**Electronic front derailleur for road bicycles with two chainrings**

**Who needs it and why**
- Road riders who shift by a switch. They want a sure shift while pedalling, and no hand adjustment afterwards.
- Bicycle makers and workshops fit it. We expect 60,000 a year.
- It is a premium product: function and weight come before cost.

**What it must do**
- Move the chain between the rings, with at least 10 mm of sideways cage travel.
- Push outward with 50 N at the cage, also on a nearly empty battery.
- Finish a full shift within 0.8 s.
- Keep the cage parallel to the rings within 1 degree.
- Stop at in-between positions for trim, and hold any position without current.
- Survive an inward command while the chain stands still and blocks the cage, then finish that shift by itself once the chain moves.
- Let the fitter adjust both end positions by at least 1 mm each way.

**What it must fit**
- Frame tab: slotted, 3.5 mm thick, 12.5 mm wide, with a hollow seat of 7.5 to 8 mm radius. One M5 bolt, tightened to 7 N m.
- Seat tubes up to 34.9 mm in diameter, at a chain line of 43.5 mm.
- Chain: 12.7 mm pitch, 5.5 mm wide. Large ring 46 to 53 teeth, small ring up to 16 teeth smaller.
- Bicycle battery: 7.4 V nominal, 6.0 to 8.4 V. One two-wire cable carries both power and data.

**Limits**
- Mass: 125 g at most.
- The housing round the drive: at most 50 mm across the bicycle, 45 mm along it and 40 mm high.
- Outdoor use in rain, grit and road salt, and washing with a hose. The electrical parts are protected to IP65.

## Design

**What the brief comes down to**

The hard case is a shift to the large ring: 50 N at the cage, at 6.0 V, within 0.8 s. The second is the opposite: the motor pulls inward while a standing chain blocks the cage. Between shifts the cage must stay put without current. All of this hangs on one small tab, in dirt.

**Moving the cage without tilting it**

1. *Four-bar linkage, not a slide.* The chain presses the cage about 32 mm behind the middle of any 25 mm wide guide. On a slide, 50 N would raise a pair of side forces of about 65 N, and at a friction of 0.15 these cost some 20 N more. Two equal, parallel links turn on pins instead.

2. *Links of 20 mm, leaning from 8 degrees inward to 25 degrees outward.* The stroke is 20 × (sin 8° + sin 25°) = 11.2 mm. The uneven lean also lifts the cage by 1.7 mm on its way to the large ring.

3. *Wide pivots.* The inner link is 25 mm wide. The outer link is forged aluminium with a 5 mm web, which resists yaw. Pins of 3.97 mm run in PTFE-lined bushes, which need no grease in the dirt.

**Getting 50 N from a small motor**

4. *The torque needed.* At the link, 50 N × 20 mm = 1,000 N mm. A 21 mm arm, a drive link and an 8.5 mm crank bring this down to about 400 N mm at the output shaft.

5. *Worm 1:36 and two spur stages, 10:44 and 10:50.* Together they give 792:1. The worm has a lead angle of 3.2 degrees and, at a friction of 0.1, an efficiency of about 0.34. The motor therefore needs 400 / 792 / 0.34 = 1.5 N mm, and I estimate 2.1 to 2.3 with all other losses. It gives 7 N mm at 3 A, so 3 N mm at the 1.3 A to which I limit it. With a single 10:50 stage after the worm, it would need 6.5 N mm and stall at 6.0 V, where it gives at most 7 × 6.0 / 7.4 = 5.7 N mm.

6. *Why a worm.* A planetary gear loses less, but the chain can drive it back. Holding 50 N could then take 400 / 792 = 0.5 N mm, or 0.2 A, all the time. The worm's lead angle is well below its friction angle of about 6 degrees, so it locks.

7. *Steel spur gears.* At 50 N the sector's teeth carry 400 / 10 = 40 N. On a module of 0.4 and a width of 3 mm that is roughly 120 MPa at the root of the small pinion, too much for acetal. They are hardened 420 stainless. The worm wheel is bronze, because it slides on a steel worm.

8. *The motor lies across the bicycle.* Motor, worm and end bearing take about 35 mm in line, and the brief gives most room in that direction. The gears lie beside the worm in thin layers.

**Yielding inward only**

9. *The motor drives a lever, not the link.* Lever and inner link share the upper pivot. Outward, a steel pin in the lever pushes on a screw in the link, with no spring between. Inward, a torsion spring makes the link follow. If the chain blocks the cage, the spring winds up and finishes the shift later.

10. *Why not a spring both ways?* It would have to hold 1,000 N mm before yielding, and another 540 N mm over the 33 degrees of travel. In the same 1.7 mm square wire that is 1,540 × 6 / 1.7³ = 1,880 MPa, more than the wire bears. Outward, the current limit protects the gears instead.

11. *The same screw sets the inner end position.* A second screw in the base stops the outer link at the outer end. A lighter spring at the lower pivot keeps the linkage loaded inward, which takes up the play.

**Cage and frame joint**

12. *Two plates, 11.5 mm apart.* The inner one pushes the chain up against 50 N. In 1.5 mm steel it would make the whole too heavy, so it is 2 mm aluminium, 6061-T6, hard-anodised against the chain's rubbing. As a flat sheet that is (2 / 1.5)³ × 70 / 210 = 0.8 times as stiff as the steel; in 1.5 mm it would be a third. The outer one pushes only with the force of the springs; in 2 mm aluminium it is lighter than in steel. An acetal pad takes the chain's rubbing at the nose and leaves 10.5 mm for a 5.5 mm chain.

13. *A round nose of 7.75 mm radius* on the forged base fits the tab's seat. A washer with a hollow face fits the tab's outside. A support screw bears on the seat tube.

**Keeping water out**

14. Casing and rear cover are welded. An O-ring seals the 5.47 mm output shaft, the cable socket is sealed, and a membrane vent evens out the pressure. Crank and drive link stay outside the seal; a plain cover shields the crank and the link's upper end. A magnet on the shaft's end lets the board read the crank's position without contact.

**Making 60,000 a year**

- *Base, outer link, lever, saddle washer:* forged 6061-T6, then milled or drilled. They need 3 degrees of draft, and stock where they are milled.
- *Inner link:* progressive die, then hardened. It needs one sheet thickness and holes clear of the bends.
- *Cage plates:* blanked and formed, with rounded corners. The inner one is formed soft, as its bends of 1.5 mm radius would crack in T6, then hardened and hard-anodised.
- *Casing, covers, gear carrier:* injection-moulded PBT with 30% glass, with even walls and draft. Sleeves and pad are moulded acetal.
- *Spur gears:* metal injection moulding, with ground journals.
- *Worm and wheel:* turned from bar; the wheel is hobbed.
- *Pins, bolt, tail screw:* cold-formed from wire.
- *Springs:* coiled from square 301 wire and stress relieved.
- *Crank and drive link:* sintered and stamped.
- *Control board:* etched FR4, with its parts placed and reflowed.
- *Bought:* motor, ball bearing, lined bushes, socket, vent, magnet, O-ring, clips, rivet, thrust and crank washers, and standard screws.

**Putting it together**

1. Press the bushes into the base. Put lever, spring, arbor and the inner end's screw into the inner link, and pin this to the base.
2. Pin on the outer link.
3. Stake the pad, then join the cage plates with the tail screw and the nose rivet.
4. Add sleeve, lower spring and washers, then pin the cage on and rivet the pins.
5. Fill the casing from behind: seal, gears, carrier with motor, board. Solder the leads and weld on the cover. Fit the crank.
6. Screw the unit to the base. Fit drive link, linkage cover, support screw, the outer end's screw, washer and bolt.

**Check against the brief**

- Travel 10 mm: met, 11.2 mm.
- 50 N at 6.0 V: to be tested. I estimate about 67 N at the current limit.
- 0.8 s: to be tested. A shift takes 184 motor turns; the high reduction costs time. If the chain resists with 50 N all the way, the motor must turn at least 184 / 0.8 = 230 times a second at 2.3 N mm and 6.0 V, which takes 3.3 W. Wound for 1.5 A, this can would give about 1.8 W and need 1.5 s, and the casing has no room for a larger one, so it is wound for 3 A. At 2.3 N mm it draws 2.3 × 3 / 7 = 0.99 A and loses 0.99 × 7.4 / 3 = 2.43 V in the winding. The other 3.57 V give 3.5 W, or 243 turns a second, so I estimate 184 / 243 = 0.76 s without the run-up and the losses in cable and driver. Even without the run-up, these may take only 3.57 × (1 - 230 / 243) = 0.19 V before the shift exceeds 0.8 s. That is close, and the shift must be timed on the real cable. Before release the run-up must be worked out, and cable and driver together kept well below 0.19 / 0.99 = 0.19 ohm; if they can't be, a stronger motor and a casing with room for it are needed. At 7.4 V and light load I estimate 0.43 s.
- Parallel within 1 degree: to be tested. I estimate 0.7 degrees of play.
- Adjustment of 1 mm each way: missed with both ends adjusted. The outer end alone has 1.5 mm outward and about 3 mm inward. At the inner end I estimate 2 mm each way, to be tested. But 1 mm inward there uses 2.9 of the 5 degrees that the sector's stop leaves beyond 25, and the outer end then has only 20 × (sin 27.1° - sin 25°) = 0.7 mm outward. The stop in the casing must move to leave at least 6.2 degrees, and the drive link needs a slimmer waist, or it would touch the casing's boss round the output shaft there.
- Trim, and holding without current: to be tested under vibration.
- Blocked inward shift: to be tested. The spring yields at an estimated 20 to 27 N, so a shift against more waits for the chain.
- Mass 125 g: to be tested. I estimate 124 g; metal gears and lined bushes are part of the reason why it is so close. With the inner cage plate in 1.5 mm steel, at about 25 g, it would be 137 g. In 2 mm aluminium the plate weighs 25 × 2 × 2.7 / (1.5 × 7.9) = 11.4 g, which makes 123.4 g, and the longer cage pins add 0.2 g. The plate's stiffness and wear are to be tested; with only 1 g to spare on an estimate, a sample must be weighed and any excess taken off the base.
- Housing: met, 45 mm across with its screw ear, 41 mm along and 32 mm high.
- Tab: met at 12.5 mm wide, with gaps of up to 0.2 mm in seats of 7.5 and 8 mm radius. Tabs of 14 or 15 mm do not seat.
- 7 N m: missed with the 304 bolt. It puts roughly 7 kN, or 490 MPa, on the M5 bolt. About half the torque also twists it, with some 230 MPa of shear, which makes √(490² + 3 × 230²) = 630 MPa. Even class 80 stainless yields at 600 MPa, so the 304 bolt must give way to a stronger one, such as coated 10.9 steel.
- 34.9 mm tube: to be tested. The lower spring's hook reaches about 20 mm inboard of the cage's chain face, 0.5 mm of which is the price of the thicker inner plate. Its gap to the tube must be worked out with tube and rings drawn in.
- Chain and rings: the chain passes; shifting over the whole ring range is to be tested.
- Supply, and data on two wires: to be tested.
- IP65, grit and road salt: to be tested.
- Cost: not costed.

design.py (build123d, millimetres) builds the pieces and their assembly, and ends with product, the parts list, where each made piece names the folder of its shop programs. Its other words: bodies: what moves as one, the first standing still; joins: how the copies of a body hold; joints: a tree, each at 0 in the pose drawn; stops: copies that meet at the end of a range; loops: pins that close a linkage; couples: gears, screws, belts and cables; followers: pushed along until they touch; springs: their two ends; cables: drawn only; order: each copy with the way it comes from, and how far; show: about six seconds of the product at work; stands: false if it is held, hung or bolted down; mounted: what a wall, door or bench holds; part_of: the larger machine; yearly: how many are made in a year; spec: the ratings, loads, sizes and flows of such a product; turn: leaves its place by turning. Part 1 of 2:

FILE: design.py
"""Electronic front derailleur. x runs rearward along the pivots, y outward from the bicycle's frame, z up."""
from math import acos, asin, atan, atan2, cos, degrees, dist, pi, radians, sin, tan

from build123d import *


def polar(r, angle, at=(0, 0)):
    return at[0] + r * cos(radians(angle)), at[1] + r * sin(radians(angle))


def heading(p, q):
    return degrees(atan2(q[1] - p[1], q[0] - p[0]))


# Four-bar. Pairs are (y, z) from the upper inner pivot A; x = 0 is the inner link's front face.
HEIGHT = 70.55
LINK, LINK_W, LOW, TOP = 20, 25, -8, 25  # length, width, lean over the small and the large ring
PIN_D, PLAY = 4, 0.03
A, C = (0, 0), (9.5, 2)  # C, the outer link's pivot
B, D = polar(LINK, LOW - 90), polar(LINK, LOW - 90, C)
PIN_X, PIVOT_CLIP, LINK_CLIP, GROOVE_W = -2.5, 3.2, 2.3, 0.7
BUSH_D, BUSH_L, LONG_BUSH_L, FLANGE_D, FLANGE_T, WASHER_T, END_PLAY = 5.5, 1.5, 3.5, 7, 0.75, 0.8, 0.15
OUTER_PIN_L, OUTER_PIN_HOLE = 18, PIN_D - PLAY - 0.02

# Gear train, crank and drive link (M is a module, Z a number of teeth)
WORM_M, WORM_D, WORM_L, WHEEL_Z = 0.3, 5.4, 5.4, 36
MODULE, PINION_Z, MIDDLE_Z, SECTOR_Z, SHIFT, BACKLASH = 0.4, 10, 44, 50, 0.3, 0.04
LEAD, RATIO = pi * WORM_M, WHEEL_Z * MIDDLE_Z * SECTOR_Z / PINION_Z**2
HELIX = degrees(atan(WORM_M / WORM_D))  # the worm's lead angle: it locks itself
MOTOR_X, MOTOR_Y, MOTOR_Z, MOTOR_D, MOTOR_FLATS, MOTOR_L, MOTOR_SHAFT = 23.5, 18.6, 26.3, 12, 10, 20, 2
BEARING_Y, BEARING_D, BEARING_W = 5, 5, 1.5  # ball bearing 682 at the shaft's end takes the worm's thrust both ways
CRANK_THREAD, FLAT_PLAY, KNURL = 4.5, 0.06, 0.02  # a fine knurl on the motor's shaft grips the worm
WORM_TIP, WORM_ROOT, WORM_BORE, WORM_CHAMFER = WORM_D + 2 * WORM_M, WORM_D - 2.5 * WORM_M, MOTOR_SHAFT, 0.5
WHEEL, WHEEL_BORE = (10.8, MOTOR_Z - (WORM_D + WORM_M * WHEEL_Z) / 2), 3
WORM_Y = WHEEL[0] - 3 * LEAD
MESH_1, MESH_2 = -5, -1.5  # directions from axle to axle
MIDDLE = polar(MODULE * (PINION_Z + MIDDLE_Z) / 2, MESH_1, WHEEL)
OUTPUT = polar(MODULE * (PINION_Z + SECTOR_Z) / 2, MESH_2, MIDDLE)
SECTOR_X, MIDDLE_X, PINION_X, WHEEL_X = (13, 16), (16.4, 18.2), (16, 18.6), (22.5, 24.5)
SECTOR_FROM, SECTOR_TO = (MESH_2 + 180 + k * 360 / SECTOR_Z for k in (-1, 15))
OVERTRAVEL = 5  # degrees of link by which the top screw may be backed out before the sector meets its stop
JOURNAL_D, PINION_ENDS, MIDDLE_ENDS, WHEEL_SEAT, SEAT_END = 2, (12.2, 28.3), (10.8, 21.4), WHEEL_BORE + 0.03, WHEEL_X[1] + 0.2
SHAFT_D, REAR_SHAFT_D, CRANK_BORE, SHAFT_FLATS, SHAFT_END, GLAND_X, HUB_R = 5.5, 4.5, 5, 3.6, 28.2, 11.5, 4.1
MAGNET_D, MAGNET_L, MAGNET_SEAT = 3, 2, 0.4
ARM, ARM_ANGLE, ARM_X, CRANK, ROD, ROD_PIN_D = 21, -19, (3.4, 6.4), 8.5, 21.5, 3
ROD_X = ARM_X[1] + END_PLAY
SEAL_CONE = (ARM_X[1] + 0.1, ARM_X[1] + 0.9)  # 17 degrees: leads the shaft into its O-ring, which the flats pass without touching


def crank_angle(lift):
    """Where the crank points when the lever has swung by lift."""
    e = polar(ARM, ARM_ANGLE + lift)
    span = dist(OUTPUT, e)
    return heading(OUTPUT, e) % 360 - degrees(acos((CRANK**2 + span**2 - ROD**2) / (2 * CRANK * span)))


E, F = polar(ARM, ARM_ANGLE), polar(CRANK, crank_angle(0), OUTPUT)
SWING = crank_angle(0) - crank_angle(TOP - LOW)

# Base
FORGE_DRAFT, CORNER_R = 3, 2.8
LUG_R, FACE_Y, SEAT_Z, STEP_X, STEP_Z = 5.5, -4.2, 13, 8.3, 17.3
FLANK = [(-7.9, 0, 9), (-7.5, -7), (9, -7), (9, 26), (1.7, 26)]  # (x, z)
NOSE_PLAN = [(-8.2, 9, 4), (-4, 3), (2.2, 3), (2.2, 21.2, 2), (-4, 21.2, 3), (-8.2, 18, 4)]  # (x, y) as forged
MID_LUG = [(4, 0), (5, -2), (17.3, -2, 1), (17.9, -9.8, 1.5), (22.9, -9.8, 1.5), (23.4, 0), (22.5, 1.5, 1), (13, 5.9, 5), (8.6, 9.5), (4, 9.5)]
REAR_LUG = [(0, -LUG_R), (14, -2.8, 3.5), (14.2, 0), (13.9, 5.1, 3)]
FORK_X, MID_LUG_X, REAR_X = (-FLANGE_T - END_PLAY, LINK_W + FLANGE_T + END_PLAY), (11.2, 16.2), 29.2
ROOF_Z = (6.2, 8.3)  # over the lever, over the spring
FORK_Y, BORE_X = (5.3, 15), -3.2  # depths of the fork and of the upper pivot's bore
BOLT, NOSE_X, NOSE_R, NOSE_WRAP, NOSE_CUT, NOSE_Z = (14, 9.7), -7, 7.75, 52, 6.4, -2.6  # fits a braze-on frame tab: R7.5 to 8, 12.5 wide, M5
BOLT_L, BOLT_HEAD, BOLT_KEY, BOLT_SOCKET = 16, 5, 4, 3.3
SADDLE_D, SADDLE_HOLE, FRAME_TAB = 14.5, 5.8, 3.5
SUPPORT, MARK = (5.9, 9.2), (5.2, 12.8)  # (x, z) of the support screw and the blind hole above it
EAR, EAR_R, EAR_X, EAR_T, EAR_TOP, EAR_THREAD = (-0.6, 12.3), 2.4, 24.5, 1.5, 16.6, 4.2  # the casing's ear, screwed to the base
EAR_SEAT, MARK_D, MARK_Y, SUPPORT_L, SUPPORT_THREAD = 2 * EAR_R + 0.4, 1.7, -2, 10, 7.5
TONGUE, TONGUE_X, TONGUE_ROOT, TONGUE_HOLE = (7.5, 27.5), (6.5, 9), 23.5, 3.1  # carries the motor unit
PEG, PEG_R = 9.5, 2.5  # on the outer link, meets the top screw
OUTER_BOSS_X, OUTER_R, OUTER_WEB = MID_LUG_X[1] + END_PLAY + FLANGE_T, 4, 5  # the web keeps the cage from yawing
TOP_SCREW = (sum(MID_LUG_X) / 2, polar(PEG, TOP - 90, C)[0] + PEG_R, polar(PEG, TOP - 90, C)[1])

# Inner link, lever and springs. Pairs are across and along the link.
SHEET, BEND_R, LINK_BEND_R, EYE_R, WAIST = 1.5, 1.5, 2.25, 5, -3.4
WEB_Z, STRIP_Z, NOTCH_X, TAB_Z, TAB_X = (-13.1, -7.6), (-10, -5), (12, 19), (-15.6, -12.2), 17
WEB_TOE = [(4.5, WEB_Z[0], 0.6), (5.7, -15.5, 1), (16, -15.5, 0.8), (10.3, STRIP_Z[0], 1)]
LOW_SCREW, LOW_SCREW_L, LOW_COLLAR = (7.6, -10.9), 5, 1  # in a drawn collar of the link's web, turned from outside
STOP_PIN, STOP_D, STOP_HEAD_D, STOP_HEAD = (5.4, -10.2), 3, 6, 0.8  # the screw bears on this knurled pin's head
LEVER_X, LEVER_R, LEVER_BACK, LEVER_END, SHELF_X, GRUB_X, GRUB_ANGLE = (1.7, 9.5), 4.8, -0.3, -12.7, 13.3, 6, 215
SAVER_WIRE, SAVER_R, SAVER_PITCH, SAVER_X, SAVER_FROM, SAVER_LEGS = 1.7, 4.05, 2, 10.8, -47, (9.2, 16.5)
SAVER_TURN = 5 * 360 + 180 - SAVER_FROM  # holds the link on the low screw, and yields when the cage is blocked
BIAS_WIRE, BIAS_R, BIAS_PITCH, BIAS_X, BIAS_FROM = 1.2, 3.75, 1.35, 11.9, 16  # takes up the play of linkage and gears
BIAS_TURN, BIAS_LEG, BIAS_KINK, BIAS_HOOK, BIAS_BEND_R = 6 * 360 + 90 + LOW - BIAS_FROM, (3, 15.7), 22, (6.35, 3.5), 2.4
BIAS_TIP = polar(-BIAS_LEG[1], BIAS_KINK, polar(BIAS_BEND_R, 90 + BIAS_KINK, (-BIAS_LEG[0], -BIAS_BEND_R)))  # along the leg, along the coil
ROD_GRIP = ROD_X + SHEET + END_PLAY - ARM_X[0]
ARBOR_D, ARBOR_BORE = 5.6, 4.1  # at the thin end

# Cage. Outlines are (x, z, corner radius) from the pivot B.
FLOOR_Y, RIM_Y, PLATE_TOP, CAGE_W, INNER_T = 9.5, 7, -4, 11.5, 2  # the links clear a 34.9 seat tube at a 43.5 chain line
EAR_GAP = FLANGE_T + WASHER_T + END_PLAY
CAGE_EAR_X, CAGE_EAR_R, FRONT_EAR_Z = (-EAR_GAP - INNER_T, LINK_W + EAR_GAP), (4.5, 4), -13.5
TRAY = [(-13.6, 8), (-13.6, -12.7, 13), (-2, -21.3, 14), (26, -23.3, 80), (53, -32.5, 40), (65, -40.7, 30), (83, -48.7, 30), (92.7, -51, 8), (103.3, -42, 9), (101, -28),
        (88, -28), (85, -33.5, 3.2), (58, -20.3, 110), (LINK_W + EAR_GAP + SHEET, -11, 9), (LINK_W + EAR_GAP + SHEET, 8)]
STEPS = [([(41, -40), (75.5, -22), (88, -33), (81.5, -55), (55, -55)], 1.3, 3),
         ([(0.5, -15.7), (13, -15.7), (24.5, -13.5), (52, -19.5), (52, 0), (0.5, 0)], 1.1, 2.2)]  # outline, rise, ramp
SLOTS = [[(47, -25.4, 1.2), (57, -29.7, 1.5), (60.3, -27.9, 1), (50.8, -23.4, 1.5)],
         [(66, -34.3, 1.2), (78.8, -41.8, 1), (79.7, -37.8, 1.2), (69.8, -32.4, 1.5)]]
KIDNEY = [(10, -13.2, 1.7), (12.8, -15.8, 2), (23.6, -11.5, 2), (23.6, -5.5, 3.3), (18.2, -5.5, 2.8), (15.5, -10.2, 3)]
TAIL_SCREW, TAIL_FOLD, TAIL_ANGLE, TAIL_W, TAIL_H, RIVET = (91, -43), (94, -39.2), 20, 6.5, 5.5, (-7.8, -6.5)
TAIL_NOTCH = [(84.6, -20), (84.6, -33), (86.3, -36.3, 1.5), (*polar(-2, TAIL_ANGLE, TAIL_FOLD), 2), polar(20, TAIL_ANGLE, TAIL_FOLD), (112, -20)]
TAIL_HEAD_D, TAIL_HEAD, CROSS_FLOOR, SLOT_FLOOR, SLOT_W = 10.2, 2.7, 0.6, 1, 0.8
TAIL_D, TAIL_PITCH, TAIL_L, TAIL_HOLE = 3, 0.5, 5.5, 3.4
OUTER_T, OUTER_Y, BRIDGE_W, BRIDGE_ROOT_X, TAIL_BRIDGE_W, TAIL_BEND_X = 2, FLOOR_Y + INNER_T + CAGE_W, 5.2, 8, 8, 95.5  # outer plate
BRIDGE_X, TAIL_BRIDGE_Z = [RIVET[0] + s * BRIDGE_W / 2 for s in (-1, 1)], [TAIL_SCREW[1] + s * TAIL_BRIDGE_W / 2 for s in (-1, 1)]
COLLAR_H, OUTER_TOP = 1.3, PLATE_TOP - 0.3  # the tail screw's collar, and where the nose bridge's bends begin
PAD, PAD_SIZE, PAD_PEGS, RIVET_HOLE = (5.5, -8), (12, 7, 1), 6, 2.1
PAD_HOLES = [(PAD[0] + s * PAD_PEGS / 2, PAD[1]) for s in (-1, 1)]

# Motor unit
WALL, COVER_WALL, DRAFT, CASE_Y, CASE_Z = 1.5, 1.2, 0.5, (2, 42), (4.7, 34.4)
CASE = [(CASE_Y[0], CASE_Z[1], 1.7), (CASE_Y[0], 13.1, 1.7), (5, 13.1, 0.5), (15.2, CASE_Z[0], 5),
        (CASE_Y[1], CASE_Z[0], 5), (CASE_Y[1], CASE_Z[1], 5)]  # (y, z, corner radius)
CASE_X, COVER_X, CARRIER_X, BOARD_X, BOARD_T = (10.5, 32), 34.5, MOTOR_X + MOTOR_FLATS / 2 + 0.05, 30.2, 0.8
CARRIER_T, POST_D, SPIGOT_D = 1.3, 4.4, 3.4
RIM, LIP, LIP_L, SHEAR = 0.9, 0.9, 1.4, 0.2  # shear joint of the ultrasonic weld
COVER_RIM, LAND = [CASE[0], (CASE_Y[0], 2.5, 1.7), (9, 2.5, 3), *CASE[3:]], 0.8  # its skirt guards the pivots' ends
COVER_CROWN = [(7, 32.9, 1.7), (7, 4.2, 1), (10, 4.2, 2), (15.2, 6.2, 5), (CASE_Y[1] - 1.5, 6.2, 4), (CASE_Y[1] - 1.5, 32.9, 4)]
BULGE, BULGE_H = [(22, 6.7, 4), (CASE_Y[1] - 2, 6.7, 4), (CASE_Y[1] - 2, 22, 4), (22, 22, 4)], 0.9
HOOD = [(-5.2, 6), (16, 6), (16, 35), (6, 34.1, 14), (0.4, 31.6, 5)]  # (x, z) of the linkage cover
VENT, VENT_SEAT, NOTCHES = (17.2, 23.1), 4.6, [(10.5, 31.8), (8.5, 17)]
SOCKET, SOCKET_D, SOCKET_L = (17, 11.5), 5, 8  # flush in the rear cover, so that the cable leaves behind the links and above the chain
HOOD_SCREWS, BOARD_SCREWS, HOOD_SEAT = [(21.5, 29), (38.2, 29)], [(15.9, 30.1), (37.7, 11.7)], 9
LEDGES = [((6.9, 8.1), (31.3, 33.6)), ((16.5, 17.6), (5.5, 8)), ((39.2, 41.2), (18.3, 19.4))]  # ribs that the carrier rests on
BOARD = [(7, 32.3, 1.5), (7, 15, 1.5), (20.5, 15, 2.5), (20.5, 7, 1.5), (39.9, 7, 3), (39.9, 32.3, 3)]
MOTOR_PADS, SOCKET_PADS = [(38, 22.8), (38, 29.3)], [(22.5, 12), (22.5, 9.3)]


def side(x):
    """Sketches are (y, z); extrusions go rearward."""
    return Plane.YZ.offset(x)


def facing(y):
    """Sketches are (x, z); extrusions go toward the bicycle's frame."""
    return Plane.XZ.offset(-y)


def outline(corners, inset=0):
    """An anticlockwise polygon of (u, v) or (u, v, radius), moved inward by inset."""
    points, radii = [], []
    for p, q, r in zip(corners[-1:] + corners, corners, corners[1:] + corners[:1]):
        turn = (heading(q, r) - heading(p, q) + 180) % 360 - 180
        points.append(polar(inset / cos(radians(turn / 2)), heading(p, q) + 90 + turn / 2, q))
        radii.append(q[2] - (inset if turn > 0 else -inset) if len(q) > 2 else 0)
    with BuildSketch() as shape:
        Polygon(*points, align=None)
        for point, radius in zip(points, radii):
            if radius > 0:
                fillet(shape.vertices().sort_by_distance((*point, 0))[0], radius)
    return shape.sketch


def lobe(p, r, q, s):
    """Two circles and what lies between their tangents."""
    lean = 90 - degrees(asin((r - s) / dist(p, q)))
    left, right = heading(p, q) + lean, heading(p, q) - lean
    with BuildSketch() as shape:
        with BuildLine():
            ThreePointArc(polar(r, left, p), polar(-r, heading(p, q), p), polar(r, right, p))
            Line(polar(r, right, p), polar(s, right, q))
            ThreePointArc(polar(s, right, q), polar(s, heading(p, q), q), polar(s, left, q))
            Line(polar(s, left, q), polar(r, left, p))
        make_face()
    return shape.sketch


def box(u, v, radius=0):
    return outline([(u[0], v[0], radius), (u[1], v[0], radius), (u[1], v[1], radius), (u[0], v[1], radius)])


def disc(at, d):
    return Pos(*at) * Sketch([Face(Wire.make_circle(d / 2))])


def prism(plane, shape, length, taper=0):
    """An extrusion that narrows by the angle taper."""
    with BuildPart() as solid:
        with BuildSketch(plane):
            add(shape)
        extrude(amount=length)
        if taper:
            draft(faces().filter_by(plane, reverse=True), plane, taper if length > 0 else -taper)
    return solid.part


def forged(plane, shape, up, down):
    """Drafted both ways from the parting plane."""
    return prism(plane, shape, up, FORGE_DRAFT) + prism(plane, shape, -down, FORGE_DRAFT)


def elbow(centre, start, radius=BEND_R, thick=SHEET):
    """The section of a square bend in sheet, from the angle start about its centre."""
    with BuildSketch() as shape:
        with BuildLine():
            CenterArc(centre, radius + thick / 2, start, 90)
        trace(line_width=thick)
    return shape.sketch


def teeth(module, count, shift, first, addendum=0.9):
    """Involute teeth of 20 degrees; one points along the angle first."""
    pitch = module * count / 2
    base, root, tip = pitch * cos(radians(20)), pitch + module * (shift - 1.25), pitch + module * (shift + addendum)
    involute = lambda r: tan(acos(base / r)) - acos(base / r)
    half = lambda r: degrees((pi / 2 + 2 * shift * tan(radians(20)) - BACKLASH / module) / count + involute(pitch) - involute(r))
    foot = max(base, root + 0.15)
    radii, heel = (foot, (foot + tip) / 2, tip), degrees(asin(foot / root * sin(radians(half(foot)))))  # parallel flanks below the foot
    with BuildSketch() as gear:
        with BuildLine():
            for k in range(count):
                a = first + k * 360 / count
                for way in (-1, 1):
                    Line(polar(root, a + way * heel), polar(foot, a + way * half(foot)))
                    ThreePointArc(*[polar(r, a + way * half(r)) for r in radii])
                Line(polar(tip, a - half(tip)), polar(tip, a + half(tip)))
                Line(polar(root, a + heel), polar(root, a + 360 / count - heel))
        make_face()
    return gear.sketch


# ---------------------------------------------------------------- base and links

def lug(corners):
    """The eye round pivot A, blended into the base's inner face."""
    with BuildSketch() as shape:
        Circle(LUG_R)
        add(outline(corners))
        fillet(vertices().sort_by_distance((-4, 3.8, 0))[0], 4)
    return shape.sketch


def base_forging():
    """Parted at z = 0, with stock where the cutters pass."""
    face = lambda z: (FACE_Y + z * tan(radians(FORGE_DRAFT)), z)
    drafted = lambda plan, up, down: forged(Plane.XY, plan, up, down)
    roof, keel = [MID_LUG[-2], (4.4, SEAT_Z), face(SEAT_Z), face(0)], (FACE_Y + 0.1, -1.5)
    step = [(LUG_R, 0), (3, STEP_Z), face(STEP_Z), face(0)]
    (x0, x1), start = MID_LUG_X, FORK_X[0] + 0.15
    with BuildPart() as base:
        add(prism(side(-9), lug([(LUG_R, 0), (LUG_R, 26), face(26), face(0)]), 14))  # front lug
        add(prism(facing(9), outline(FLANK), 18), mode=Mode.INTERSECT)
        fillet([e for e in edges() if e.bounding_box().min.X < -6 and e.bounding_box().max.X < 4 and e.bounding_box().size.Z > 0.1], 2)
        add(prism(side(-9), box((-9, 9), (-9, STEP_Z)) - outline([step[0], (9, 0), (9, STEP_Z), step[1]]), 11), mode=Mode.INTERSECT)
        add(drafted(box((-12, 0.4), (-9, 9)), 18, 9), mode=Mode.INTERSECT)
        add(prism(side(start), outline([keel, (LUG_R - 0.1, -1.5), *step]), 11) & drafted(box((-9, STEP_X + 0.9), (-9, 9)), STEP_Z, 2))  # step
        add(prism(side(start), outline([keel, (9, -1.5), (9.1, 0), *roof]), 26.5))  # bridge
        add(drafted(outline(NOSE_PLAN), 15.5, 1.5))
        add(drafted(box((4.6, 10.7), (3, 12), 2), TONGUE[1] + 3.2, 1.5))  # tongue
        add(drafted(box((1, 7), (3, 11)), SEAT_Z + 0.5, 1.5))  # boss of the support screw
        plan = box((x0 - 1, x1 + 1), (0, FORK_Y[1] - 0.3)) + box((8.5, 12), (0, 12.3)) + box((x0 - 0.2, x1 + 0.2), (0, 26))
        add(prism(side(8), outline(MID_LUG), 10) & drafted(plan, 11, 11))  # middle lug with the top screw's hook
        add(prism(side(24), lug(REAR_LUG + roof[1:]), 7) & drafted(box((FORK_X[1] - 1.1, REAR_X + 1.7), (-8, 16)), 14, 6))
        add(prism(side(EAR_X + 0.5), disc(EAR, 2 * EAR_R), -6.3))  # long enough for the tap
    return base.part


def fork_cuts():
    """(outline, depth) of the room for the links, milled from the frame side."""
    (x0, x1), (z0, z1), r = FORK_X, ROOF_Z, CORNER_R
    return [([(x0, -14), (x1, -14), (x1, z1, r), (15.5, z1, 4), (9.5, z0, 4), (x0, z0, r)], FORK_Y[0]),
            ([(x0, -14), (MID_LUG_X[0], -14), (MID_LUG_X[0], z0, r), (x0, z0, r)], FORK_Y[1]),
            ([(MID_LUG_X[1], -14), (x1, -14), (x1, z1, r), (MID_LUG_X[1], z1, r)], FORK_Y[1])]

def make_base():
    nose = (NOSE_X + NOSE_R, BOLT[0])
    with BuildPart() as base:
        add(base_forging())
        for corners, depth in fork_cuts():
            add(prism(facing(depth), outline(corners), 32), mode=Mode.SUBTRACT)
        with BuildSketch(Plane.XY.offset(NOSE_Z)):  # the nose, and room for the frame tab
            with Locations(nose):
                Circle(NOSE_R + 8)
                Circle(NOSE_R, mode=Mode.SUBTRACT)
            end = polar(NOSE_R + NOSE_CUT / 2, 180 + NOSE_WRAP, nose)
            Polygon((-20, end[1] - NOSE_CUT / 2), (end[0], end[1] - NOSE_CUT / 2), end, nose, (nose[0], 30), (-20, 30), align=None, mode=Mode.INTERSECT)
            add(disc(end, NOSE_CUT))
        extrude(amount=22, mode=Mode.SUBTRACT)
        add(prism(side(REAR_X), box((-9, 16), (-7, 15)), 3), mode=Mode.SUBTRACT)
        for x, way in zip(TONGUE_X, (-3, 3)):
            add(prism(side(x), box((0, 14), (TONGUE_ROOT, 35)), way), mode=Mode.SUBTRACT)
        for at, d, end in ((A, BUSH_D, BORE_X), (C, OUTER_PIN_HOLE, 9), (EAR, EAR_SEAT, EAR_X), (EAR, 2, EAR_X - EAR_THREAD), (TONGUE, TONGUE_HOLE, 4)):
            add(prism(side(REAR_X), disc(at, d), end - REAR_X), mode=Mode.SUBTRACT)
        add(prism(side(NOSE_X - 1), disc(BOLT, 5), 11), mode=Mode.SUBTRACT)
        add(prism(facing(SUPPORT_THREAD), disc(SUPPORT, 4), 13) + prism(facing(13), disc(SUPPORT, 3.3), 18), mode=Mode.SUBTRACT)
        add(prism(facing(MARK_Y), disc(MARK, MARK_D), 3), mode=Mode.SUBTRACT)
        add(prism(facing(25), disc(TOP_SCREW[::2], 3), 9), mode=Mode.SUBTRACT)
    return base.part


def make_saddle(bored=True):
    """Axis z; the hollow fits the outside of the frame tab."""
    with BuildPart() as saddle:
        add(forged(Plane.XY.offset(2), disc((0, 0), SADDLE_D), 4.5, 2))
        fillet(edges().sort_by(Axis.Z)[0], 1.5)
        with Locations((0, 0, 3.5 + NOSE_R + FRAME_TAB)):
            Cylinder(NOSE_R + FRAME_TAB, 20, rotation=(90, 0, 0), mode=Mode.SUBTRACT)
        if bored:
            Cylinder(SADDLE_HOLE / 2, 20, mode=Mode.SUBTRACT)
    return saddle.part


def cheek():
    with BuildSketch() as shape:
        with Locations((0, 0), (0, -LINK)):
            Circle(EYE_R)
        add(box((WAIST, 0), (-LINK, 0)))
        fillet([v for v in vertices() if abs(v.X - WAIST) < 0.01], 1)
    return shape.sketch


def web():  # (x, z)
    (x0, x1), (z0, z1), (n0, n1), (s0, s1) = (SHEET + LINK_BEND_R, LINK_W - SHEET - LINK_BEND_R), WEB_Z, NOTCH_X, STRIP_Z
    return outline([(x0, z0), *WEB_TOE, (n1 - 3.5, s0, 3), (n1 + 1, z0, 2.5), (x1, z0),
                    (x1, z1), (n1 + 1.5, z1, 1), (n1, s1, 1.5), (n0 + 1, s1, 3), (n0 - 5, z1, 3), (x0, z1)])


def make_inner_link():
    r, inside = LINK_BEND_R, SHEET + LINK_BEND_R
    with BuildPart() as link:
        add(prism(facing(inside), web(), SHEET))
        add(prism(Plane.XY.offset(WEB_Z[0]), [elbow((inside, 0), 90, r), elbow((LINK_W - inside, 0), 0, r)], WEB_Z[1] - WEB_Z[0]))
        for x in (0, LINK_W - SHEET):
            add(prism(side(x), cheek(), SHEET))
        add(prism(Plane.XY.offset(TAB_Z[0]), elbow((LINK_W - inside, WAIST), 270, r), TAB_Z[1] - TAB_Z[0]))  # tab for both springs
        add(prism(facing(WAIST - r), tab(), SHEET))
        add(prism(side(0), disc(A, PIN_D) + disc((0, -LINK), BUSH_D), LINK_W), mode=Mode.SUBTRACT)
        add(prism(facing(inside), disc(LOW_SCREW, 3 + SHEET), -LOW_COLLAR))
        add(prism(facing(r), disc(LOW_SCREW, 3), -SHEET - LOW_COLLAR), mode=Mode.SUBTRACT)  # M3
    return link.part


def tab():
    root, (z0, z1) = LINK_W - SHEET - LINK_BEND_R, TAB_Z
    return outline([(TAB_X, z1, 2), (TAB_X, z0 - 1, 0.7), (TAB_X + 2, z0 - 1, 0.5), (TAB_X + 2, z0, 0.4), (root, z0), (root, z1)])


def lever_arm():
    """Slim, to pass under the base at the top and over the link's web when the saver yields"""
    with BuildSketch() as shape:
        add([lobe(A, 2.4, polar(ARM - 1, ARM_ANGLE - LOW - 2), 2.1), disc(polar(ARM, ARM_ANGLE - LOW), 6)])
        fillet([v for v in vertices() if v.X > LEVER_R], 3)
    return shape.sketch


def make_lever(bored=True):
    parting, r = sum(ARM_X) / 2, LEVER_R
    under_leg = lambda y: (y, (y * cos(radians(SAVER_FROM)) - SAVER_R - SAVER_WIRE / 2 + 0.25) / -sin(radians(SAVER_FROM)))
    eye = polar(ARM, ARM_ANGLE - LOW)
    with BuildPart() as lever:
        block = outline([(-r, r, 2.5), (-r, LEVER_END, 1.5), (LEVER_BACK, LEVER_END, 1.5), (LEVER_BACK, -5.8, 2), (r, -3.2, 3.5), (r, r, 4)])
        add(forged(side(parting), block, LEVER_X[1] - parting, parting - LEVER_X[0]))
        add(forged(side(parting), lever_arm(), ARM_X[1] - parting, parting - ARM_X[0]))
        add(prism(side(parting), outline([under_leg(-r), (-r, LEVER_END), (LEVER_BACK, LEVER_END), under_leg(LEVER_BACK)]), SHELF_X - parting, FORGE_DRAFT)
            & prism(side(parting), block, SHELF_X - parting, FORGE_DRAFT)
            & prism(facing(r), outline([(0, 0), (0, LEVER_END), (SHELF_X + 0.2, LEVER_END, 3.5), (SHELF_X + 0.2, 0)]), 2 * r))  # shelf for the saver spring
        if bored:
            add(prism(side(0), disc(A, PIN_D) + disc(eye, ROD_PIN_D), 12), mode=Mode.SUBTRACT)
            add(prism(facing(2), disc(STOP_PIN, STOP_D), 8), mode=Mode.SUBTRACT)
            add(prism(Plane((GRUB_X, 0, 0), z_dir=(0, *polar(1, GRUB_ANGLE))), disc(A, 3), 8), mode=Mode.SUBTRACT)
    return lever.part


def make_outer_link(machined=True):
    front = OUTER_BOSS_X
    with BuildPart() as link:
        add(forged(facing(0), outline([(front + 0.5, 0), (front + 0.5, -13.5, 4), (9, -LINK), (LINK_W - 0.5, -LINK), (LINK_W - 0.5, 0)]), OUTER_WEB / 2, OUTER_WEB / 2))
        add(Pos(MID_LUG_X[0] + 0.5, 0, -PEG) * Rot(Y=90) * turned((0, 0), (PEG_R, 0.2, 0.6), (PEG_R, 8), (0, 8.5)))
        for x, z in ((front, 0), (0, -LINK)):
            length = LINK_W - x
            barrel = make_ring(BUSH_D, 2 * OUTER_R, length) if machined else turned((0, -1.5), (OUTER_R, -1.2), (OUTER_R, length + 1), (0, length + 1.3))
            add(Pos(x, 0, z) * Rot(Y=90) * barrel)
            if machined:
                add(prism(side(0), disc((0, z), BUSH_D), LINK_W), mode=Mode.SUBTRACT)
    return link.part


def coil(wire, radius, pitch, turn):
    """Right-handed square wire about z, from the x axis."""
    with BuildPart() as turns:
        with BuildSketch(Plane.XZ):
            with Locations((radius, 0)):
                Rectangle(wire, wire)
        sweep(path=Edge.make_helix(pitch, pitch * turn / 360, radius), is_frenet=True)
    return turns.part


def make_saver_spring():
    end = Rot(Z=SAVER_TURN) * Pos(Z=SAVER_PITCH * SAVER_TURN / 360)
    section = box((SAVER_R - SAVER_WIRE / 2, SAVER_R + SAVER_WIRE / 2), (-SAVER_WIRE / 2, SAVER_WIRE / 2))
    with BuildPart() as spring:
        add(coil(SAVER_WIRE, SAVER_R, SAVER_PITCH, SAVER_TURN))
        add(prism(Plane.XZ, section, SAVER_LEGS[0]))
        add(end * prism(Plane.XZ, section, -SAVER_LEGS[1]))
    return spring.part


def make_bias_spring():
    end, r = Rot(Z=BIAS_TURN) * Pos(Z=BIAS_PITCH * BIAS_TURN / 360), BIAS_BEND_R
    with BuildPart() as spring:
        add(coil(BIAS_WIRE, BIAS_R, BIAS_PITCH, BIAS_TURN))
        for plane, straight, angle, tip in ((Plane((BIAS_R, 0, 0), (0, -1, 0), (1, 0, 0)), BIAS_LEG[0], BIAS_KINK, BIAS_LEG[1]),
                                            (Plane(end * Plane((BIAS_R, 0, 0), (0, 1, 0), (0, 0, -1)).location), BIAS_HOOK[0], 90, BIAS_HOOK[1])):
            with BuildSketch(plane.offset(-BIAS_WIRE / 2)):
                with BuildLine():
                    bend = JernArc(Line((0, 0), (straight, 0)) @ 1, (1, 0), r, angle)
                    PolarLine(bend @ 1, tip, angle)
                trace(line_width=BIAS_WIRE)
            extrude(amount=BIAS_WIRE)
    return spring.part


def turned(*profile):
    """A round piece about z from its half section (radius, z)."""
    with BuildPart() as piece:
        with BuildSketch(Plane.XZ):
            add(outline(list(profile)))
        revolve()
    return piece.part


def make_tube(length, *collars):
    """Moulded, so drafted inside and out; collars are (diameter, where it ends)."""
    flare, start, outside = tan(radians(0.6)), 0, []
    for d, end in (*collars, (ARBOR_D, length)):
        outside += [(d / 2 + (end - start) * flare, start), (d / 2, end)]
        start = end
    return turned((ARBOR_BORE / 2 + length * flare, 0), *outside, (ARBOR_BORE / 2, length))


def make_arbor():
    return make_tube(LINK_W - SHEET - LEVER_X[1] - 2 * END_PLAY)


def make_sleeve():
    return make_tube(LINK_W - 2 * SHEET - 2 * END_PLAY, (6.9, 3.6), (6.5, 9))


def make_stop_pin():
    r, length = (STOP_D + 0.05) / 2, LEVER_BACK + LEVER_R
    return turned((0, -length), (r - 0.2, -length), (r, 0.4 - length), (r, 0), (STOP_HEAD_D / 2, 0), (STOP_HEAD_D / 2, STOP_HEAD, 0.2), (0, STOP_HEAD))


def groove(r, d, z):
    """For a DIN 6799 clip of size d."""
    return [(r, z), (d / 2, z), (d / 2, z + GROOVE_W), (r, z + GROOVE_W)]


def make_upper_pin():
    r, length = (PIN_D - PLAY) / 2, 33.5
    return turned((0, 0), (r - 0.4, 0), (r, 0.4), *groove(r, PIVOT_CLIP, REAR_X - PIN_X), (r, length - 0.3), (r - 0.3, length), (0, length))


def make_outer_pin():
    return make_dowel(PIN_D - PLAY, OUTER_PIN_L)


def make_cage_pin(staked=True):
    r, grip = (PIN_D - PLAY) / 2, LINK_W + 2 * EAR_GAP + 2 * INNER_T
    tail = [(0, -grip - 0.7), (2.7, -grip - 0.7, 0.4), (2.7, -grip), (r, -grip)] if staked else [(0, -grip - 1.3), (r - 0.3, -grip - 1.3), (r, -grip - 1)]
    return turned(*tail, (r, 0), (3.5, 0), (3.5, 1.3, 0.4), (0, 1.3))


def make_rod_pin():
    r = (ROD_PIN_D - PLAY) / 2
    return turned((0, -1), (2.3, -1, 0.3), (2.3, 0), (r, 0), *groove(r, LINK_CLIP, ROD_GRIP), (r, ROD_GRIP + 1.5), (r - 0.2, ROD_GRIP + 1.7), (0, ROD_GRIP + 1.7))


def shank(d, length):
    return (0, -length), (0.38 * d, -length), (d / 2, 0.12 * d - length), (d / 2, 0)


def make_bolt(recess=True):
    with BuildPart() as bolt:
        add(turned(*shank(5, BOLT_L), (4.6, 0), (3.75, BOLT_HEAD, 0.5), (0, BOLT_HEAD)))
        if recess:
            with BuildSketch(Plane.XY.offset(BOLT_HEAD)):
                RegularPolygon(BOLT_KEY / 2, 6, major_radius=False)
            extrude(amount=-BOLT_SOCKET, mode=Mode.SUBTRACT)
    return bolt.part


def cross():
    return box((-2.3, 2.3), (-0.55, 0.55)) + box((-0.55, 0.55), (-2.3, 2.3)) + Rot(Z=45) * box((-1.1, 1.1), (-1.1, 1.1))


def make_tail_screw(recess=True):
    with BuildPart() as screw:
        with BuildSketch(Plane.XZ):
            with BuildLine():
                rim = Polyline((0, TAIL_HEAD), *shank(TAIL_D, TAIL_L), (TAIL_HEAD_D / 2 - 1, 0), (TAIL_HEAD_D / 2, 0.4), (TAIL_HEAD_D / 2, 0.7))
                TangentArc(rim @ 0, rim @ 1, tangent=(1, 0))
            make_face()
        revolve()
        if recess:
            add(prism(Plane.XY.offset(CROSS_FLOOR), cross(), 3), mode=Mode.SUBTRACT)
            add(prism(Plane.XY.offset(SLOT_FLOOR), box((-6, 6), (-SLOT_W / 2, SLOT_W / 2)), 2), mode=Mode.SUBTRACT)
    return screw.part


# ---------------------------------------------------------------- cage

def tray(depth):
    """All that lies on the frame side of the inner plate's front face (depth 0) or back face (depth INNER_T). TRAY is its outline at depth SHEET."""
    with BuildPart() as form:
        add(prism(facing(FLOOR_Y + depth), outline(TRAY, SHEET - depth), 22))
        fillet([e for e in faces().sort_by(Axis.Y)[-1].edges() if not (e.center().Z > 7 or e.center().X > 84 and e.center().Z > -32.5 and e.center().X < 100)], BEND_R + depth)
        for corners, rise, ramp in STEPS:
            slope = atan2(rise, ramp)
            add(prism(facing(FLOOR_Y + depth + 0.2), outline(corners, depth * tan(slope / 2) - 0.2 / tan(slope)), rise + 0.2, 90 - degrees(slope)), mode=Mode.SUBTRACT)
    return form.part


def cage_ear():
    root, foot = FLOOR_Y - BEND_R, FRONT_EAR_Z + 1
    with BuildSketch() as shape:
        add([lobe(A, CAGE_EAR_R[0], C, CAGE_EAR_R[1]), lobe(A, CAGE_EAR_R[0], (root, foot), 1)])
        Polygon(A, (root, foot), (root, C[1]), align=None)
        add(box((root, 20), (-20, PLATE_TOP + 1)), mode=Mode.SUBTRACT)
    return shape.sketch


def front_window():
    x = CAGE_EAR_X[0] - BEND_R
    return outline([(x, 9), (x, FRONT_EAR_Z - 0.6), (-1, FRONT_EAR_Z - 0.6, 1), (1.5, -11.3, 2), (11.8, -8.6, 3), (11.8, 9)])


def tail_tab(section):
    """Sections are (y, height above the fold)."""
    return prism(Plane((TAIL_FOLD[0], 0, TAIL_FOLD[1]), (0, 1, 0), (cos(radians(TAIL_ANGLE)), 0, sin(radians(TAIL_ANGLE)))), section, TAIL_W)


def make_inner_plate():
    with BuildPart() as plate:
        add(tray(INNER_T) - tray(0))
        rim = prism(Plane.XY.offset(-60), outline([(-20, RIM_Y), (84, RIM_Y), (87, FLOOR_Y - 1), (110, FLOOR_Y - 1), (110, 20), (-20, 20)]), 60 + PLATE_TOP)
        add(rim + prism(side(CAGE_EAR_X[1] - 1), cage_ear() & box((-9, FLOOR_Y - BEND_R), (-20, 9)), 14), mode=Mode.INTERSECT)
        add(prism(facing(20), outline(TAIL_NOTCH) + front_window(), 30), mode=Mode.SUBTRACT)
        add(prism(side(CAGE_EAR_X[1]), cage_ear() & box((RIM_Y, 20), (PLATE_TOP + 1, 9)), INNER_T))  # the rear ear grows out of the rim
        add(prism(Plane.XY.offset(FRONT_EAR_Z), elbow((CAGE_EAR_X[0] - BEND_R, FLOOR_Y - BEND_R), 0, thick=INNER_T), PLATE_TOP - FRONT_EAR_Z))
        add(prism(side(CAGE_EAR_X[0]), cage_ear(), INNER_T))  # the front ear is lanced from the window
        bend = FLOOR_Y + INNER_T + BEND_R
        add(tail_tab(elbow((bend, 0), 90, thick=INNER_T) + box((bend, FLOOR_Y + TAIL_H), (BEND_R, BEND_R + INNER_T))))
        add(prism(facing(FLOOR_Y + 3), [*map(outline, SLOTS + [KIDNEY]), disc(TAIL_SCREW, TAIL_HOLE), disc(RIVET, RIVET_HOLE)], 5), mode=Mode.SUBTRACT)
        add(prism(side(-4), disc(A, PIN_D) + disc(C, PIN_D), 33), mode=Mode.SUBTRACT)
    return plate.part


def outer_wall():
    x0, (z0, z1) = BRIDGE_X[0], TAIL_BRIDGE_Z
    return outline([(x0, OUTER_TOP), (x0, -14, 6), (30, -17.5, 80), (68, -31.2, 80), (84, -40.5, 10), (90, z0, 4), (TAIL_BEND_X, z0), (TAIL_BEND_X, z1),
                    (TAIL_BEND_X - 1, -36.5, 1.5), (58, -20.8, 120), (33, -12.3, 15), (20, OUTER_TOP, 10), (BRIDGE_ROOT_X, OUTER_TOP)])


def bridge_plan():
    """(x, y) of the nose bridge, which widens toward the outer plate"""
    (x0, x1), start, end = BRIDGE_X, FLOOR_Y + OUTER_T + 2, OUTER_Y - OUTER_T - 1
    return outline([(x0, 0), (x1, 0), (x1, start, 2), (BRIDGE_ROOT_X, end, 2), (BRIDGE_ROOT_X, 30), (x0, 30)])


def make_outer_plate():
    t, top, back = OUTER_T, OUTER_TOP, FLOOR_Y + INNER_T
    with BuildPart() as plate:
        add(prism(facing(OUTER_Y + t), outer_wall(), t))
        arch = [(FLOOR_Y - t, top - 6), (OUTER_Y + t, top - 6), (OUTER_Y + t, top + 2 * t, 2 * t), (FLOOR_Y - t, top + 2 * t, 2 * t)]
        add(prism(side(BRIDGE_X[0]), (outline(arch) - outline(arch, t)) & box((0, 30), (top, 9)), 20) & prism(Plane.XY.offset(top), bridge_plan(), 9))
        add(prism(facing(FLOOR_Y), disc(RIVET, BRIDGE_W) + box(BRIDGE_X, (RIVET[1], top)), t))
        arch = [(TAIL_BEND_X - 6, back), (TAIL_BEND_X + 2 * t, back, 2 * t), (TAIL_BEND_X + 2 * t, OUTER_Y + t, 2 * t), (TAIL_BEND_X - 6, OUTER_Y + t)]
        add(prism(Plane.XY.offset(TAIL_BRIDGE_Z[0]), (outline(arch) - outline(arch, t)) & box((TAIL_BEND_X, 110), (0, 30)), TAIL_BRIDGE_W))  # tail bridge
        add(prism(facing(back + t), disc(TAIL_SCREW, TAIL_BRIDGE_W) + box((TAIL_SCREW[0], TAIL_BEND_X), TAIL_BRIDGE_Z), t))
        add(prism(facing(back + t), disc(TAIL_SCREW, TAIL_D + t), -COLLAR_H))  # drawn collar
        add(prism(facing(back + 4), disc(TAIL_SCREW, TAIL_D), 5), mode=Mode.SUBTRACT)
        add(prism(facing(FLOOR_Y), disc(RIVET, RIVET_HOLE), t), mode=Mode.SUBTRACT)
        add(prism(facing(OUTER_Y + t), [disc(at, RIVET_HOLE) for at in PAD_HOLES], t), mode=Mode.SUBTRACT)
    return plate.part


def make_pad(staked=True):
    """Its pegs point along z and are staked hot behind the outer plate."""
    (length, width, thick), t = PAD_SIZE, OUTER_T
    end = [(1, t), (1.6, t), (1.6, t + 0.6, 0.3), (0, t + 0.6)] if staked else [(1, t + 1.5), (0, t + 1.5)]
    with BuildPart() as pad:
        add(prism(Plane.XY, box((-length / 2, length / 2), (-width / 2, width / 2), 2.5), -thick, 20))
        with Locations((-PAD_PEGS / 2, 0), (PAD_PEGS / 2, 0)):
            add(turned((0, 0), (1, 0), *end))
    return pad.part


# ---------------------------------------------------------------- motor unit

def post(at, d, x0, x1):
    """A moulded boss of diameter d at its free end x1."""
    return prism(side(x0), disc(at, d + 2 * abs(x1 - x0) * tan(radians(DRAFT))), x1 - x0, DRAFT)


def journal_hole(at, d, mouth, floor):
    """For a shaft of diameter d, with a lead-in."""
    r, depth = d / 2 + 0.025, abs(floor - mouth)
    return Pos(mouth, *at) * Rot(Y=90 if floor > mouth else -90) * turned((0, 0), (r + 0.3, 0), (r, 0.4), (r, depth), (0, depth))

def case_body(inset):
    return prism(side(CASE_X[1]), outline(CASE, inset), CASE_X[0] + inset - CASE_X[1], DRAFT)


def skirt():
    """(x, z) of the seam between casing and linkage cover."""
    return outline([(STEP_X + 0.2, 13.3), (CASE_X[0] + 1, 13.3), (CASE_X[0] + 1, 33.4), (CASE_X[0], 33.4), (STEP_X + 0.2, STEP_Z)])


def make_casing():
    (front, rear), root, inner = CASE_X, CASE_X[0] + WALL - 0.5, CASE[0][0]
    with BuildPart() as casing:
        add(case_body(0))
        add(prism(facing(inner + WALL + 0.2), skirt(), WALL + 0.2) & prism(side(CASE_X[1]), outline(CASE), -25, DRAFT))
        add(case_body(WALL), mode=Mode.SUBTRACT)
        add(prism(side(rear), outline(CASE, RIM), -0.5) + prism(side(rear), outline(CASE, RIM + 0.05 + SHEAR), -LIP_L - 0.3), mode=Mode.SUBTRACT)  # guide, shear land, flash trap
        with BuildPart():  # bosses and ribs inside
            for at, d, x in ((OUTPUT, 9.4, SECTOR_X[0] - END_PLAY), (MIDDLE, 4.4, SECTOR_X[0] - END_PLAY), (WHEEL, 4.2, PINION_X[0] - END_PLAY), (TONGUE, 5.6, 18),
                             *[(at, POST_D, MOTOR_X - MOTOR_FLATS / 2 - 0.2) for at in HOOD_SCREWS], *[(at, POST_D, CARRIER_X) for at in BOARD_SCREWS]):
                add(post(at, d, root, x))
            for at in BOARD_SCREWS:  # spigots set the carrier's bearings in line with these
                add(Pos(CARRIER_X, *at) * Rot(Y=90) * turned((0, 0), (SPIGOT_D / 2, 0), (SPIGOT_D / 2, CARRIER_T - 0.3), (SPIGOT_D / 2 - 0.2, CARRIER_T), (0, CARRIER_T)))
            for (y, z), x in ((TONGUE, 17.5), *[(at, 17.5) for at in HOOD_SCREWS], (BOARD_SCREWS[0], CARRIER_X)):  # ribs tie the bosses to the roof
                add(prism(side(root), box((y - 0.7, y + 0.7), (z, CASE_Z[1] - WALL / 2)), x - root, DRAFT))
            for (y, z), x in ((HOOD_SCREWS[1], 17.5), (BOARD_SCREWS[1], CARRIER_X)):  # and to the outer wall
                add(prism(side(root), box((y, CASE_Y[1] - WALL / 2), (z - 1.7, z + 1.7)), x - root, DRAFT))
            top_stop = SECTOR_FROM - crank_angle(0) + crank_angle(TOP - LOW + OVERTRAVEL)
            for angle, rib in ((SECTOR_TO, box((HUB_R + 0.3, 14), (0, 2))), (top_stop, box((HUB_R + 0.3, 12), (-2, 0)))):  # stops of the sector
                add(prism(side(root), Pos(*OUTPUT) * Rot(Z=angle) * rib, SECTOR_X[1] - 1 - root))
            for y, z in LEDGES:
                add(prism(side(root), box(y, z), CARRIER_X - root, DRAFT))
            add(prism(side(root), box((BEARING_Y + 0.1, BEARING_Y + BEARING_W), (MOTOR_Z - 1, MOTOR_Z + 1.5)), MOTOR_X - BEARING_D / 2 - 0.05 - root, DRAFT))  # shuts the ball bearing in
            add(case_body(WALL / 2), mode=Mode.INTERSECT)
        for at, d, x in ((OUTPUT, 8, ARM_X[1] + END_PLAY), (MIDDLE, 3.4, front - 0.9), (TONGUE, 5.6, TONGUE_X[1])):
            add(post(at, d, front + 0.5, x))
        add(prism(side(EAR_X), disc(EAR, 2 * EAR_R) + outline([EAR, (inner + 1, 13.3), (inner + 1, EAR_TOP), polar(EAR_R, 115, EAR)]), EAR_T))
        for at, d, mouth, end in ((OUTPUT, SHAFT_D, GLAND_X, ARM_X[1]), (OUTPUT, SHAFT_D + 1.55, SECTOR_X[0] - END_PLAY, GLAND_X),  # bearing, and the seat of a 5.5 x 1 O-ring
                                  (WHEEL, JOURNAL_D, PINION_X[0] - END_PLAY, PINION_ENDS[0] - 0.3), (MIDDLE, JOURNAL_D, SECTOR_X[0] - END_PLAY, MIDDLE_ENDS[0] - 0.3)):
            add(journal_hole(at, d, mouth, end), mode=Mode.SUBTRACT)
        for at, d, x0, x1 in ((TONGUE, 2.4, 8, 16.8), *[(at, 1.8, 8, 17.5) for at in HOOD_SCREWS], (EAR, 2.2, EAR_X, EAR_X + EAR_T)):
            add(prism(side(x0), disc(at, d), x1 - x0), mode=Mode.SUBTRACT)
        add([post(at, 1.75, BOARD_X, BOARD_X - 7.9) for at in BOARD_SCREWS], mode=Mode.SUBTRACT)
        add(prism(facing(inner + 0.5), disc(VENT, VENT_SEAT), 1), mode=Mode.SUBTRACT)
        add(prism(facing(inner + 2), disc(VENT, 2.55), 2), mode=Mode.SUBTRACT)
        for x, z in NOTCHES:
            add(prism(facing(inner + 0.7), box((x - 1, x + 3), (z, z + 1)), 1), mode=Mode.SUBTRACT)
    return casing.part


def make_cover():
    with BuildPart() as cover:
        for x, corners in ((CASE_X[1] + LAND, COVER_RIM), (COVER_X, COVER_CROWN)):
            with BuildSketch(side(x)):
                add(outline(corners))
        loft(ruled=True)
        add(prism(side(CASE_X[1]), outline(COVER_RIM), LAND))
        add(prism(side(COVER_X), outline(BULGE), BULGE_H, 50))
        room = outline(CASE, RIM + 0.05 + LIP)
        add(prism(side(CASE_X[1]), outline(CASE, RIM + 0.05) - room, -LIP_L))  # the lip melts its way into the casing's shear land
        add(prism(side(CASE_X[1]), room & box((6.5, 50), (0, 50)), COVER_X - COVER_WALL - CASE_X[1]), mode=Mode.SUBTRACT)
        add(prism(side(CASE_X[1]), disc(SOCKET, SOCKET_D + 0.1), 3), mode=Mode.SUBTRACT)
        add(prism(side(CASE_X[1]), outline([(3.7, 12), (3.7, 3.8, 1), (9, 3.8, 2), (12.5, 5.3, 0.6)]), 0.7, 20), mode=Mode.SUBTRACT)
        add(prism(side(COVER_X - COVER_WALL), outline(BULGE, 1.3), BULGE_H, 50), mode=Mode.SUBTRACT)
    return cover.part


def hood_body(inset):
    """The linkage cover's outside, or with inset its room."""
    with BuildPart() as body:
        add(prism(facing(45), outline(HOOD, inset), 45 - CASE_Y[0] - inset))
        fillet([e for e in faces().sort_by(Axis.Y)[0].edges() if e.center().X < 12 and e.center().Z > 9], 2.5 - inset)
        add(prism(side(CASE_X[1]), outline([CASE[0], (CASE_Y[0], 4), (CASE_Y[1], 4), CASE[-1]], inset), -40, DRAFT), mode=Mode.INTERSECT)
    return body.part


def make_hood():
    with BuildPart() as hood:
        add(hood_body(0) - hood_body(COVER_WALL))
        for at in HOOD_SCREWS:
            add(post(at, 6.6, -3, CASE_X[0]) & hood_body(COVER_WALL / 2))
            if at[0] > OUTPUT[0]:  # this boss is tied to the outer wall
                add(prism(side(-3), box((at[0], CASE_Y[1]), (at[1] - 2.4, at[1] + 2.4)), 14, DRAFT) & hood_body(COVER_WALL / 2))
            add(prism(side(HOOD_SEAT), disc(at, 4.6), -14, -DRAFT) + prism(side(8), disc(at, 2.4), 4), mode=Mode.SUBTRACT)
        add(prism(side(CASE_X[0]), box((0, 45), (0, 40)), 9), mode=Mode.SUBTRACT)
        add(prism(facing(4), Pos(-0.1, 0) * skirt(), 4), mode=Mode.SUBTRACT)
        add(prism(side(CASE_X[0]), outline([(0, 0), (45, 0), (45, 11.7), (24, 11.7, 1), (22, STEP_Z + 0.4, 1), (0, STEP_Z + 0.4)]), -17, 1), mode=Mode.SUBTRACT)
    return hood.part


def make_carrier():
    x, back, half, y = CARRIER_X, CARRIER_X + CARRIER_T, MOTOR_D / 2, BEARING_Y
    bearings = [(WHEEL, JOURNAL_D, SEAT_END + END_PLAY, PINION_ENDS[1] + 0.3), (MIDDLE, JOURNAL_D, MIDDLE_X[1] + END_PLAY, MIDDLE_ENDS[1] + 0.4),
                (OUTPUT, REAR_SHAFT_D, SHAFT_END - 2.5, BOARD_X)]
    slot = lambda d: lobe((MOTOR_X, MOTOR_Z), d / 2, (MOTOR_X - 5, MOTOR_Z), d / 2 + 0.2)
    with BuildPart() as carrier:
        add(prism(side(x), outline(CASE, WALL + 0.2) & box(CASE_Y, (CASE_Z[0] + WALL + 0.8, CASE_Z[1])), CARRIER_T))  # room for the gate below
        for at, d, mouth, _ in bearings:
            add(post(at, d + 2.2, x, mouth))
        for start in (MOTOR_Y + 1.5, MOTOR_Y + MOTOR_L - 6):  # saddles of the motor
            add(prism(side(x), box((start, start + 1.2), (MOTOR_Z - half - 0.3, MOTOR_Z + half + 0.3)), -2.5))
        add(prism(facing(MOTOR_Y + MOTOR_L), disc((MOTOR_X, MOTOR_Z), MOTOR_D + 0.05) & box((0, x), (0, 40)), MOTOR_L), mode=Mode.SUBTRACT)
        for start in (MOTOR_Y - 1.4, MOTOR_Y + MOTOR_L + 0.2):  # its end stops
            add(prism(side(x), box((start, start + 1.2), (MOTOR_Z - 2.3, MOTOR_Z + 1)), -2.5))
        housing = [(y - 1.2, MOTOR_Z - 3.7), (y + 1.3, MOTOR_Z - 3.7), (y + BEARING_W + 1.1, MOTOR_Z - 2.9), (y + BEARING_W + 1.1, MOTOR_Z + 3.7), (y - 1.2, MOTOR_Z + 3.7)]
        add(prism(side(x), outline(housing), MOTOR_X - 1.5 - x, DRAFT))  # seat of the ball bearing; its lips touch the outer ring only
        add(prism(facing(y + BEARING_W + 0.025), slot(BEARING_D), BEARING_W + 0.05) + prism(facing(y + 3), slot(4), 5), mode=Mode.SUBTRACT)
        for at, d in (*[(at, POST_D + 0.6) for at in BOARD_SCREWS], ((9.5, 28.5), 2), ((26.5, 15), 2), ((34.5, 30.5), 2)):
            add(prism(side(back), disc(at, d), BOARD_X - back))
        for at, d, mouth, end in (*bearings, *[(at, SPIGOT_D, x, BOARD_X) for at in BOARD_SCREWS]):
            add(journal_hole(at, d, mouth, end), mode=Mode.SUBTRACT)
        ends = [polar(way, heading(*BOARD_SCREWS), BOARD_SCREWS[0]) for way in (-0.2, 0.2)]
        add(prism(side(x), lobe(ends[0], SPIGOT_D / 2 + 0.025, ends[1], SPIGOT_D / 2 + 0.025), BOARD_X - x), mode=Mode.SUBTRACT)  # the far spigot has a slot
        lead_ways = [disc(SOCKET, SOCKET_D + 0.8) + box((SOCKET[0], SOCKET_PADS[0][0] + 1.3), (8.1, 13.2), 1), *[lobe(at, 1, (42, at[1]), 1) for at in MOTOR_PADS]]
        add(prism(side(x), lead_ways, CARRIER_T), mode=Mode.SUBTRACT)
    return carrier.part


def make_board():
    with BuildPart() as board:
        with BuildSketch():
            add(outline(BOARD))
            for places, d in ((BOARD_SCREWS, 2.4), (MOTOR_PADS + SOCKET_PADS, 0.9)):
                with Locations(*places):
                    Circle(d / 2, mode=Mode.SUBTRACT)
        extrude(amount=BOARD_T)
    return board.part


# Gears lie about z, which is the product's x

def worm_gap(r):
    return LEAD / 2 + BACKLASH + (2 * r - WORM_D) * tan(radians(20))
